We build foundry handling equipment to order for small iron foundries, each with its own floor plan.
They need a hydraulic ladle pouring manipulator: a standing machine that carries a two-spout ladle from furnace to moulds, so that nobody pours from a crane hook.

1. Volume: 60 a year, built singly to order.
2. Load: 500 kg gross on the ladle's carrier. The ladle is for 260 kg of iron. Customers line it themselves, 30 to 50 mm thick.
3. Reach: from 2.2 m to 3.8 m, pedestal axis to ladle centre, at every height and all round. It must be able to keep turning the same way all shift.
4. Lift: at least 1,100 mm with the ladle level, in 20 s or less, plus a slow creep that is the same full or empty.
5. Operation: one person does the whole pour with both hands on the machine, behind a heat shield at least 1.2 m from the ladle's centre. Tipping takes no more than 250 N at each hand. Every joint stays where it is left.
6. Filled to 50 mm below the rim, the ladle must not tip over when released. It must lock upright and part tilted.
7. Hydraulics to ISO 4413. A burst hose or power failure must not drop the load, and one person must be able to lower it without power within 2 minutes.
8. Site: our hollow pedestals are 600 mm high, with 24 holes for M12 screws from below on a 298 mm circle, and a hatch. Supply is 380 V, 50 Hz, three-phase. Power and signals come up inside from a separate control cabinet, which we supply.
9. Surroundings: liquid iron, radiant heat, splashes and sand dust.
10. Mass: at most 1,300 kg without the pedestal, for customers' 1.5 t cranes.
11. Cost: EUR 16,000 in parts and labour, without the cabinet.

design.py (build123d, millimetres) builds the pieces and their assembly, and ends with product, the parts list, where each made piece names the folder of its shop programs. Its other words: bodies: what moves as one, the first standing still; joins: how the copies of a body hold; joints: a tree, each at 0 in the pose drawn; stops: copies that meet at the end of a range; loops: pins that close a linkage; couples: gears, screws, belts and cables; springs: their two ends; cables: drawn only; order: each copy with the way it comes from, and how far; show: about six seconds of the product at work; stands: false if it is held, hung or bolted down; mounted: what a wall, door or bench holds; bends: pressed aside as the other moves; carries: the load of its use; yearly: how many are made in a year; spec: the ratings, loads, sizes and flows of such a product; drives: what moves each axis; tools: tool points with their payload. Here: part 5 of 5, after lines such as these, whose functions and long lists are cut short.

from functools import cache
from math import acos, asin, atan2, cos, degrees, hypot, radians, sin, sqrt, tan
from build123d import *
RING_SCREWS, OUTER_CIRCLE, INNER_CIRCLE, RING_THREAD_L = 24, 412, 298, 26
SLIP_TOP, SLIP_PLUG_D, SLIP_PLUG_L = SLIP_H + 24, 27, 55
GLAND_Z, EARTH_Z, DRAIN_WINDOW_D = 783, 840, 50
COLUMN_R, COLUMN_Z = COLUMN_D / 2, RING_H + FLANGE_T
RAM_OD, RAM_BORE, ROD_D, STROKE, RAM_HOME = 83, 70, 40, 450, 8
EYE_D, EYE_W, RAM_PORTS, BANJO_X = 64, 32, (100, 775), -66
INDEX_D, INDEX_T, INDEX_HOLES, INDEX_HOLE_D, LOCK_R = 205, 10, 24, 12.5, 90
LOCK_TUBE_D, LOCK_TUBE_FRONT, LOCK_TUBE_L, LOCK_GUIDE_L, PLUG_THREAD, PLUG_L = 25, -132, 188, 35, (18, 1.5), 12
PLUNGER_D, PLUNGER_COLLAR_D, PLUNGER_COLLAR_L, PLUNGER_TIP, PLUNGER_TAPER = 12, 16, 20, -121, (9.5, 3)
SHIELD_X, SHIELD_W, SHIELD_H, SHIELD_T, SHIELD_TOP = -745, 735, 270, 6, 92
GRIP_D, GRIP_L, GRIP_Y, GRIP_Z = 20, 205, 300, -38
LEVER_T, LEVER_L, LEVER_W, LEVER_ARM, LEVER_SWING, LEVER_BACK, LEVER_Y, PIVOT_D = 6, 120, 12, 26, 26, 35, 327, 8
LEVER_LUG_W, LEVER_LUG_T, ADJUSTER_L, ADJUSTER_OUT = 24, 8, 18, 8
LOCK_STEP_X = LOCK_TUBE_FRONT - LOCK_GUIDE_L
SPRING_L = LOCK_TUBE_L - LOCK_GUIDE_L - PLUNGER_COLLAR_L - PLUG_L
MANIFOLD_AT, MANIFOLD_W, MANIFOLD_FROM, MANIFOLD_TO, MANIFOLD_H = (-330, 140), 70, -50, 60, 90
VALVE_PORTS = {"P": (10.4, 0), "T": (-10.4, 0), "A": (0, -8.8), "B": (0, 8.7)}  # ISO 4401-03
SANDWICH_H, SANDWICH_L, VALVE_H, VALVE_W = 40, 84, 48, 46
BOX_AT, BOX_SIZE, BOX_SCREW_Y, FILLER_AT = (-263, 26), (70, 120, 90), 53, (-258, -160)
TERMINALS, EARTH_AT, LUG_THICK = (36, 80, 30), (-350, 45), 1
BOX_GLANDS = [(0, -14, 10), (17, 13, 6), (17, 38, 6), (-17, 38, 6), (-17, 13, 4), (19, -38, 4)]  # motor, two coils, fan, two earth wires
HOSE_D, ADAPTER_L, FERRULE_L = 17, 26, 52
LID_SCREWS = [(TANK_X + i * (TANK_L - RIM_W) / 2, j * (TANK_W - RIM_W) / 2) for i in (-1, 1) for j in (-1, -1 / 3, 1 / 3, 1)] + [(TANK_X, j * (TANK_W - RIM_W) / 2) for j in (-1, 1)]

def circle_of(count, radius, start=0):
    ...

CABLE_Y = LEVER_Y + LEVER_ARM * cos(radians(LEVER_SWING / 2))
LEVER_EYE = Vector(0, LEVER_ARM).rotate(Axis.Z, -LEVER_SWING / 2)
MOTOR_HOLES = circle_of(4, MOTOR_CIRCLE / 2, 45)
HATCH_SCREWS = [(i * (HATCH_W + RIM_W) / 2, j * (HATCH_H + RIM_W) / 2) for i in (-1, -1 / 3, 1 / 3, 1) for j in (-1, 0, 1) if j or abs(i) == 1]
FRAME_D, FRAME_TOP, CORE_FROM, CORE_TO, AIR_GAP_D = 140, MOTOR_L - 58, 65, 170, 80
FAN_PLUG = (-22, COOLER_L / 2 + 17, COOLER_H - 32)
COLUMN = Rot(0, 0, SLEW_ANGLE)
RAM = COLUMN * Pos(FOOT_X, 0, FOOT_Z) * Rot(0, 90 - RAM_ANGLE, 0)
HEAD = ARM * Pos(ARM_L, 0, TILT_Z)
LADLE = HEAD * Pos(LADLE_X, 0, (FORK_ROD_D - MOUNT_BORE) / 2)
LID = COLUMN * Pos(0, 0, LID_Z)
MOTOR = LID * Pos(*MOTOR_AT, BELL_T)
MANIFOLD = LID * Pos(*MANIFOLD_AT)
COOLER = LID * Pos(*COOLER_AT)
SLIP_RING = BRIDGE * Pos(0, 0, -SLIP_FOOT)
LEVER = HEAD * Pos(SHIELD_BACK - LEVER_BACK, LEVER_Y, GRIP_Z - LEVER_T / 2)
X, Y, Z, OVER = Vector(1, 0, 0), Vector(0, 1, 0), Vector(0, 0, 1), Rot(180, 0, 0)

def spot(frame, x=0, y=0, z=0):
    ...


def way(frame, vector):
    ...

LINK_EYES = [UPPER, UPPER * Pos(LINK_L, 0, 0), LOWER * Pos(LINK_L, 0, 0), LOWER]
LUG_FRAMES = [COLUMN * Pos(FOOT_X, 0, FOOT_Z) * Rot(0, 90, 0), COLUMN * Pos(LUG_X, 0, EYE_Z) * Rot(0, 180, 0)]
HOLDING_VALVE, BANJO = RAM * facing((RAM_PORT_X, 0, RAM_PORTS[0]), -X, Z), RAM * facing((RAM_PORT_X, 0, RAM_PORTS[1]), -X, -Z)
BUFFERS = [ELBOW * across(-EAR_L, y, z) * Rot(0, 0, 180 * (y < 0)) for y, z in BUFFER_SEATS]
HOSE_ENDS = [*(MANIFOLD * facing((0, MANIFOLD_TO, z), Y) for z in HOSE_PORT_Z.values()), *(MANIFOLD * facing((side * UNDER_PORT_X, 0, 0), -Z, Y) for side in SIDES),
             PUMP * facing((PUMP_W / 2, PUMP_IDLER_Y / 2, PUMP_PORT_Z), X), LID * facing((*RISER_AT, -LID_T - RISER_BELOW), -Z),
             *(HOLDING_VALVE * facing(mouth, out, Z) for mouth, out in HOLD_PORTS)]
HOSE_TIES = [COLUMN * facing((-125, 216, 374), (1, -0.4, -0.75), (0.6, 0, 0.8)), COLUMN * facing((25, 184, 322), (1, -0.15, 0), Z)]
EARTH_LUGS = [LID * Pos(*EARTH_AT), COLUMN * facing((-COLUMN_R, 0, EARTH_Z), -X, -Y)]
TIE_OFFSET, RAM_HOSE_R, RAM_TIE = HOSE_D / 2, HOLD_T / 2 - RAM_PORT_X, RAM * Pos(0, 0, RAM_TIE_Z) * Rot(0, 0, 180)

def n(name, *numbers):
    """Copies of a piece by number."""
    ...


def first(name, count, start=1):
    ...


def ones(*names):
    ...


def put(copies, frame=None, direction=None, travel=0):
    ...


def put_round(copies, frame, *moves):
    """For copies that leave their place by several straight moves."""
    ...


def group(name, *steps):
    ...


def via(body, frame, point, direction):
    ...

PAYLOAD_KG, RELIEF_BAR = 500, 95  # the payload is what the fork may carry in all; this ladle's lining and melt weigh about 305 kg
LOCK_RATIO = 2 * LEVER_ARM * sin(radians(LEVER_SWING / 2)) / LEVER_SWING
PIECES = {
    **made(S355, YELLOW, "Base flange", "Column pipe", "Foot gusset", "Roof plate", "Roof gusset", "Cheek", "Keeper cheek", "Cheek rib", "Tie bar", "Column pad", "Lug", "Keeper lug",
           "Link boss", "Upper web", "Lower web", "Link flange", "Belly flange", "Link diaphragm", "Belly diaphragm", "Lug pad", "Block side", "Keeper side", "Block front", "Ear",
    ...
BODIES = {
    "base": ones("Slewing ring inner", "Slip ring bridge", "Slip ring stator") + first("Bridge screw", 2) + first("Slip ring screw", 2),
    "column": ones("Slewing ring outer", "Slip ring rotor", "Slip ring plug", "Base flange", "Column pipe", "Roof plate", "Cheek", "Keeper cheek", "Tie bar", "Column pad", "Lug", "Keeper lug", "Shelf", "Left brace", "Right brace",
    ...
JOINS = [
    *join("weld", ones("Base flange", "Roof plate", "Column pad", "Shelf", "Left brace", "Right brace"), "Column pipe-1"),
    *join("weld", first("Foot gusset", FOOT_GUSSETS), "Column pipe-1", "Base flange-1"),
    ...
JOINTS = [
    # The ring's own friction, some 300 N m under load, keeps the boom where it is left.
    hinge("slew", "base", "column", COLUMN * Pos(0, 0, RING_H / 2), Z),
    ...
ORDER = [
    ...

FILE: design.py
    group("lid",
          put("Tank lid-1"), put("Riser-1", COLUMN, Z, 35), put(first("Motor bolt", 4), COLUMN, -Z, 55), put("Bell housing-1", COLUMN, Z, 100), put(ones("Pump body", "Pump shaft"), COLUMN, -Z, 50), put(first("Pump screw", 4), COLUMN, -Z, 35),
          put("Coupling-1", COLUMN, Z, 90), put(ones("Motor frame", "Motor cowl", "Motor stator", "Motor rotor"), COLUMN, Z, 60),
          *[put_round(n("Nut", 5 + k), COLUMN, Z * 19, Vector(hole) * 3) for k, hole in enumerate(MOTOR_HOLES)],
          put("Suction elbow-1", COLUMN, -X, 15), put("Strainer-1", COLUMN, -Z, 15), put("Hose end-5", COLUMN, X, 15),
          put("Return filter-1", COLUMN, Z, 220), put(first("Filter screw", 2), COLUMN, Z, 50), put("Filter insert-1", COLUMN, Z, 150), put("Filter cap-1", COLUMN, Z, 40), put("Pipe adapter-4", COLUMN, Z, 15),
          group("manifold", put("Manifold-1"), put(n("Hose end", 3, 4), COLUMN, -Z, 20), put(n("Hose end", 1, 2), COLUMN, Y, 15)),
          put("@manifold", COLUMN, Z, 60), put(first("Manifold screw", 4), COLUMN, -Z, 25), put("Hose end-6", COLUMN, -Z, 20), put("Earth lug-1", COLUMN, Z, 10), put("Earth screw-1", COLUMN, Z, 15),
          put("Relief valve-1", COLUMN, X, 20), put(first("Relief screw", 4), COLUMN, X, 85), put("Pressure gauge-1", COLUMN, Z, 15),
          put("Compensator-1", COLUMN, Z, 20), put("Lowering relief-1", COLUMN, Y, 25), put("Solenoid valve-1", COLUMN, Z, 20), put(first("Valve screw", 4), COLUMN, Z, 100),
          put(ones("Cooler case", "Cooler core", "Cooler fan", "Fan plug", "Fan guard"), COLUMN, Z, 30), put(first("Cooler screw", 4), COLUMN, Z, 14), put(first("Pipe adapter", 3), COLUMN, Z, 15),
          put("Cooler pipe-1", COLUMN, Z, 20), put("Return pipe-1", COLUMN, Z, 150), put("Junction box-1", COLUMN, Z, 10), put(first("Box screw", 2), COLUMN, Z, 100), put("Filler-1", COLUMN, Z, 14)),
    group("power pack",
          put("Tank shell-1"), put("Hatch end-1", COLUMN, -Y, 50), put("Tank end-1", COLUMN, Y, 50), put("Tank rim-1", COLUMN, Z, 30),
          put(["Bail plate-1", *first("Cooler bracket", 2)], COLUMN, Y, 20), put(["Bail plate-2", "Hatch frame-1"], COLUMN, -Y, 20), put("Tank bail-1", COLUMN, Y, 20), put("Tank bail-2", COLUMN, -Y, 20),
          put("Drain boss-1", COLUMN, -Z, 30), put("Drain plug-1", COLUMN, -Z, 40), put("Level glass-1", COLUMN, X, 20),
          put_round(first("Glass nut", 2), COLUMN, -X * 60, Z * 200), put("Lid gasket-1", COLUMN, Z, 20), put("@lid", COLUMN, Z, 260), put(first("Lid screw", len(LID_SCREWS)), COLUMN, Z, 25),
          *[put_round(ones(name), COLUMN, -Y * 3, -Z * 10, -Y * 40) for name in ("Hatch gasket", "Hatch cover")], put(first("Hatch screw", len(HATCH_SCREWS)), COLUMN, -Y, 20)),
    put("@power pack", COLUMN, -X, 420),
    put(first("Tank bolt", 4), COLUMN, -Z, 30), put(first("Nut", 4), COLUMN, Z, 18),
    {"put": ones("Cylinder tie"), "in_place": "tied"},
]

BOX, TERMINAL_Z = LID * Pos(*BOX_AT, BOX_SIZE[2]), 4 + TERMINALS[2] - BOX_SIZE[2]


def out_of_box(k):
    """From the terminals up through one of the junction box's glands."""
    return [via("column", BOX, (*BOX_GLANDS[k][:2], z), Z) for z in (TERMINAL_Z, 14)]


COILS = [MANIFOLD * Pos(28, side * 58, MANIFOLD_H + SANDWICH_H + 66) for side in (-1, 1)]
BOWDEN = [via("ladle", HEAD, point, direction) for point, direction in (
    ((LOCK_TUBE_FRONT - LOCK_TUBE_L - 9, LOCK_R, 0), -X), ((-520, 60, 30), (-1, -0.3, 0.4)), ((-640, 0, 135), (-0.5, 0, 1)), ((-650, 60, 220), Y),
    ((-590, CABLE_Y - 57, 130), (0.3, 0.6, -1)), ((-620, CABLE_Y, -5), (-0.8, 0.1, -1)), ((SHIELD_X + ADJUSTER_OUT + 9, CABLE_Y, GRIP_Z), -X))]
WIRE_LOOP = [via("lock lever", LEVER * Pos(LEVER_EYE.X, LEVER_EYE.Y, LEVER_T / 2), point, direction) for point, direction in (
    ((16, 0, 1), (-1, 0, 0.3)), ((5, 0, 5), -X), ((0.5, 0, 0), -Z), ((5, 0, -5), X), ((16, 0, -1), (1, 0, 0.3)))]

# The control cabinet (isolator, 30 mA earth-leakage switch, motor breaker, contactor, 24 V supply, PLC, valve amplifier, radio receiver) stands apart and plugs into the slip ring's socket.
# The transmitter sits on the shield over the right grip and runs on its own batteries: the right thumb lifts, lowers and stops while both hands tilt and the left holds the lock open.
# The amplifier ramps the valve in 0.5 s to a creep of 15 mm/s at the ladle (1.3 L/min up, 0.9 down), or to 95 mm/s; the compensator keeps both at any load.
# A stop button on the transmitter or the cabinet, or a lost radio link, drops the contactor and the 24 V rail; the solenoid valve then centres and the counterbalance valve holds the boom.
#   380 V 3~ through the breaker, set to 3.7 A (22 A at start): rings 1 to 3, 12G1.5 to the junction box, 6G1.5 to the pump motor, 3G0.75 across two lines to the cooler's fan (0.1 A)
#   Earth: ring 4 to the junction box's bar; from there a core to motor and fan, and 4 mm2 to a bare spot on the tank's lid and another on the column
#   24 V DC from the valve amplifier, up to 1.25 A, fused at 2 A: rings 5 to 8, 2 x 0.75 to each of the coils "up" and "down"
#   24 V DC in the contactor's coil circuit, 0.2 A: rings 9 and 10, two cores of the motor's cable to its thermal protector
CABLES = [
    # The supply makes one turn in the column, which is the slack that lets its plug out below
    {"d": 14, "finish": "black rubber", "through": [via("column", SLIP_RING, (0, 0, SLIP_TOP + 25), Z), via("column", SLIP_RING, (0, 0, SLIP_TOP + SLIP_PLUG_L + 10), Z),
                                                      *(via("column", COLUMN, (90 * x, 90 * y, 420 + 60 * k), (-y, x, 0.5)) for k, (x, y) in enumerate(circle_of(4, 1, 90))),
                                                      via("column", COLUMN, (20, 30, GLAND_Z - 70), (-0.7, -0.2, 1)), via("column", COLUMN, (-COLUMN_R + 50, 0, GLAND_Z), -X), via("column", COLUMN, (BOX_AT[0] + BOX_SIZE[0] / 2 - 10, 0, GLAND_Z), -X)]},
    {"d": 10, "finish": "black rubber", "through": [*out_of_box(0), via("column", MOTOR, (FRAME_D / 2 + 52, 63, 122), -Y), via("column", MOTOR, (FRAME_D / 2 + 52, 36, 122), -Y)]},
    {"d": 6, "finish": "black rubber", "through": [*out_of_box(1), via("column", COILS[0], (50, -28, -36), (-0.2, 0.4, 1)), via("column", COILS[0], (0, 0, 0), -X)]},
    {"d": 6, "finish": "black rubber", "through": [*out_of_box(2), via("column", COILS[1], (88, -90, -10), (0.2, 1, 0.5)), via("column", COILS[1], (60, -16, 4), (-0.8, 0.6, -0.1)), via("column", COILS[1], (0, 0, 0), -X)]},
    {"d": 6, "finish": "black rubber", "through": [*out_of_box(3), via("column", LID, (-304, 64, 126), -X), via("column", LID, (-360, 76, 98), (-0.8, 0.7, -0.7)), via("column", LID, (-370.5, 120, 75), (0, 1, -0.3)),
                                                     via("column", LID, (-370.5, 180, 58), (0, 1, -0.3)), via("column", LID, (-440, 256, 35), (-1, 0.2, 0)), via("column", COOLER, (FAN_PLUG[0], FAN_PLUG[1], FAN_PLUG[2] - 32), Z)]},
    {"d": 4, "finish": "green plastic", "through": [*out_of_box(4), via("column", BOX, (-48, 15, 14), -Z), via("column", EARTH_LUGS[0], (42, 0, 23), -Z), via("column", EARTH_LUGS[0], (22, 0, 3), -X), via("column", EARTH_LUGS[0], (12, 0, 3), -X)]},
    {"d": 4, "finish": "green plastic", "through": [*out_of_box(5), via("column", BOX, (42, -54, 38), (1, -0.8, 0)), via("column", EARTH_LUGS[1], (46, 0, 24), (0, 0, -1)), via("column", EARTH_LUGS[1], (22, 0, 3), -X),
                                                     via("column", EARTH_LUGS[1], (12, 0, 3), -X)]},
    # Hoses, DN10 compact: pump to manifold and manifold to riser in the tank, both service lines round the column to the counterbalance valve, and line B on to the rod's side
    {"d": HOSE_D, "finish": "black rubber", "through": [via("column", HOSE_ENDS[4], (0, 0, FERRULE_L), Z), via("column", LID, (-228, -35, -165), Y), via("column", LID, (-270, 90, -160), (-0.6, 1, 0.3)), via("column", HOSE_ENDS[2], (0, 0, FERRULE_L), -Z)]},
    {"d": HOSE_D, "finish": "black rubber", "through": [via("column", HOSE_ENDS[3], (0, 0, FERRULE_L), Z), via("column", LID, (-340, 85, -190), (-0.3, -0.5, -1)), via("column", LID, (-400, 90, -235), (-1, 0.7, 0)),
                                                          via("column", LID, (-425, 160, -175), (0.3, 0.3, 1)), via("column", HOSE_ENDS[5], (0, 0, FERRULE_L), -Z)]},
    {"d": HOSE_D, "finish": "black rubber", "through": [via("column", HOSE_ENDS[0], (0, 0, FERRULE_L), Z), via("column", COLUMN, (-290, 350, 620), (0.35, 0, -1)), via("column", HOSE_TIES[0], (-TIE_OFFSET, 0, 0), Z),
                                                          via("column", HOSE_TIES[1], (-TIE_OFFSET, 0, 0), Z), via("column", COLUMN, (185, 165, 352), (1, -0.3, 0.5)), via("barrel", HOSE_ENDS[6], (0, 0, FERRULE_L), -Z)]},
    {"d": HOSE_D, "finish": "black rubber", "through": [via("column", HOSE_ENDS[1], (0, 0, FERRULE_L), Z), via("column", COLUMN, (-262, 322, 640), (0.4, 0, -1)), via("column", HOSE_TIES[0], (TIE_OFFSET, 0, 0), Z),
                                                          via("column", HOSE_TIES[1], (TIE_OFFSET, 0, 0), Z), via("column", COLUMN, (195, 168, 384), (1, -0.3, 0.55)), via("barrel", HOSE_ENDS[7], (0, 0, FERRULE_L), -Z)]},
    {"d": HOSE_D, "finish": "black rubber", "through": [via("barrel", HOSE_ENDS[8], (0, 0, FERRULE_L), Z), via("barrel", RAM_TIE, (RAM_HOSE_R, 0, 0), Z),
                                                          via("barrel", RAM, (-(RAM_OD + HOSE_D) / 2 - 2, 0, sum(RAM_PORTS) / 2), Z), via("barrel", BANJO, (56, 0, 13), -X)]},
    *[{"d": 3, "finish": "white plastic", "through": [via("column", tie, ((HOSE_D + 1.5) * x, (TIE_OFFSET + 1.5) * y, 0), (-y, x, 0)) for x, y in circle_of(4, 1) + [(1, 0)]]} for tie in HOSE_TIES],
    # Bowden cable: its sheath between the adjusters, and its wire from the lock pin to a swaged loop through the lever's eye
    {"d": 5, "finish": "black rubber", "through": BOWDEN},
    {"d": 1.6, "finish": "steel", "through": [via("lock pin", HEAD, (LOCK_STEP_X - PLUNGER_COLLAR_L + 8, LOCK_R, 0), -X), *BOWDEN, via("ladle", HEAD, (SHIELD_X + ADJUSTER_OUT - ADJUSTER_L, CABLE_Y, GRIP_Z), -X), *WIRE_LOOP]},
]

BUFFERED = [[f"Elbow buffer-{k + 1}", f"Arm web-{k // 2 + 1}"] for k in range(len(BUFFERS))]

product = {
    "name": "Hydraulic ladle pouring manipulator",
    "yearly": 60,
    "pieces": PIECES,
    "bodies": BODIES,
    "joins": JOINS,
    "joints": JOINTS,
    "loops": [{"between": ["upper link", "elbow block"], "at": spot(LINK_EYES[1]), "axis": way(COLUMN, Y)},
              {"between": ["rod", "lower link"], "at": spot(LUG_FRAMES[1]), "axis": way(COLUMN, Y)}],
    "couples": [{"follows": "lock", "drive": "lever", "ratio": LOCK_RATIO, "cable": True}],
    "stops": [{"joint": "elbow", "at": JOINTS[6]["range"][0], "between": BUFFERED[2]}, {"joint": "elbow", "at": JOINTS[6]["range"][1], "between": BUFFERED[0]},
              {"joint": "lever", "at": 0, "between": ["Lock lever-1", "Shield-1"]}, {"joint": "lever", "at": LEVER_SWING, "between": ["Lock lever-1", "Grip-1"]}],
    "bends": BUFFERED,
    "springs": [{"copy": "Lock spring-1", "from": ["ladle", spot(HEAD, LOCK_STEP_X - PLUNGER_COLLAR_L - SPRING_L, LOCK_R)], "to": ["lock pin", spot(HEAD, LOCK_STEP_X - PLUNGER_COLLAR_L, LOCK_R)]}],
    # 70 bore on a lever of 0.78 m: 28.9 kN at the working 7.5 MPa, and 95% of 36.6 kN at the relief's 9.5 MPa; 8.4 L/min runs the rod at 36 mm/s
    "drives": [{"joint": "lift", "by": ["Cylinder barrel-1", "Piston rod-1"], "rated": 22500, "peak": 27000, "speed": 2.7, "brake": True},
               {"joint": "pump", "by": ["Motor stator-1", "Motor rotor-1"], "rated": 10.2, "peak": 23, "speed": 8400}],
    "tools": [{"on": "Ladle wall-1", "at": spot(LADLE), "payload_kg": PAYLOAD_KG}],
    "carries": [{"on": ["Ladle bottom-1"], "newtons": round(9.81 * PAYLOAD_KG)}],
    "cables": CABLES,
    "order": ORDER,
    "show": [{"move": {"lift": 24, "pump": 1440}, "seconds": 1.5},
             {"move": {"slew": 35, "elbow": 60, "swivel": -45}, "seconds": 1.5},
             {"move": {"lift": 16, "pump": 2160}, "seconds": 0.5},
             {"move": {"lever": LEVER_SWING}, "seconds": 0.2},
             {"move": {"tilt": 95}, "seconds": 1.2},
             {"move": {"tilt": 0}, "seconds": 0.8},
             {"move": {"lever": 0}, "seconds": 0.2},
             {"move": {"slew": 0, "elbow": 0, "swivel": 0, "lift": 0, "pump": 3600}, "seconds": 1.5}],
    "stands": False,
    "mounted": ["Slewing ring inner-1"],  # screwed from below to the site's hollow pedestal, whose hatch gives on to the slip ring
    "spec": {"grams": 1100000, "volts": 380, "watts": 1500, "mates": [["Slewing ring inner-1", f"PCD {INNER_CIRCLE}"]],
             "loads": [{"in": "Manifold-1", "bar": RELIEF_BAR}, {"in": "Cylinder barrel-1", "bar": RELIEF_BAR}],
             "flows": [{"of": "oil", "bar": RELIEF_BAR, "in": spot(HOSE_ENDS[k], z=FERRULE_L - 3), "out": spot(MANIFOLD, *VALVE_PORTS[port], MANIFOLD_H + SANDWICH_H + 10), "bore": 5} for k, port in enumerate("ABPT")]},
}
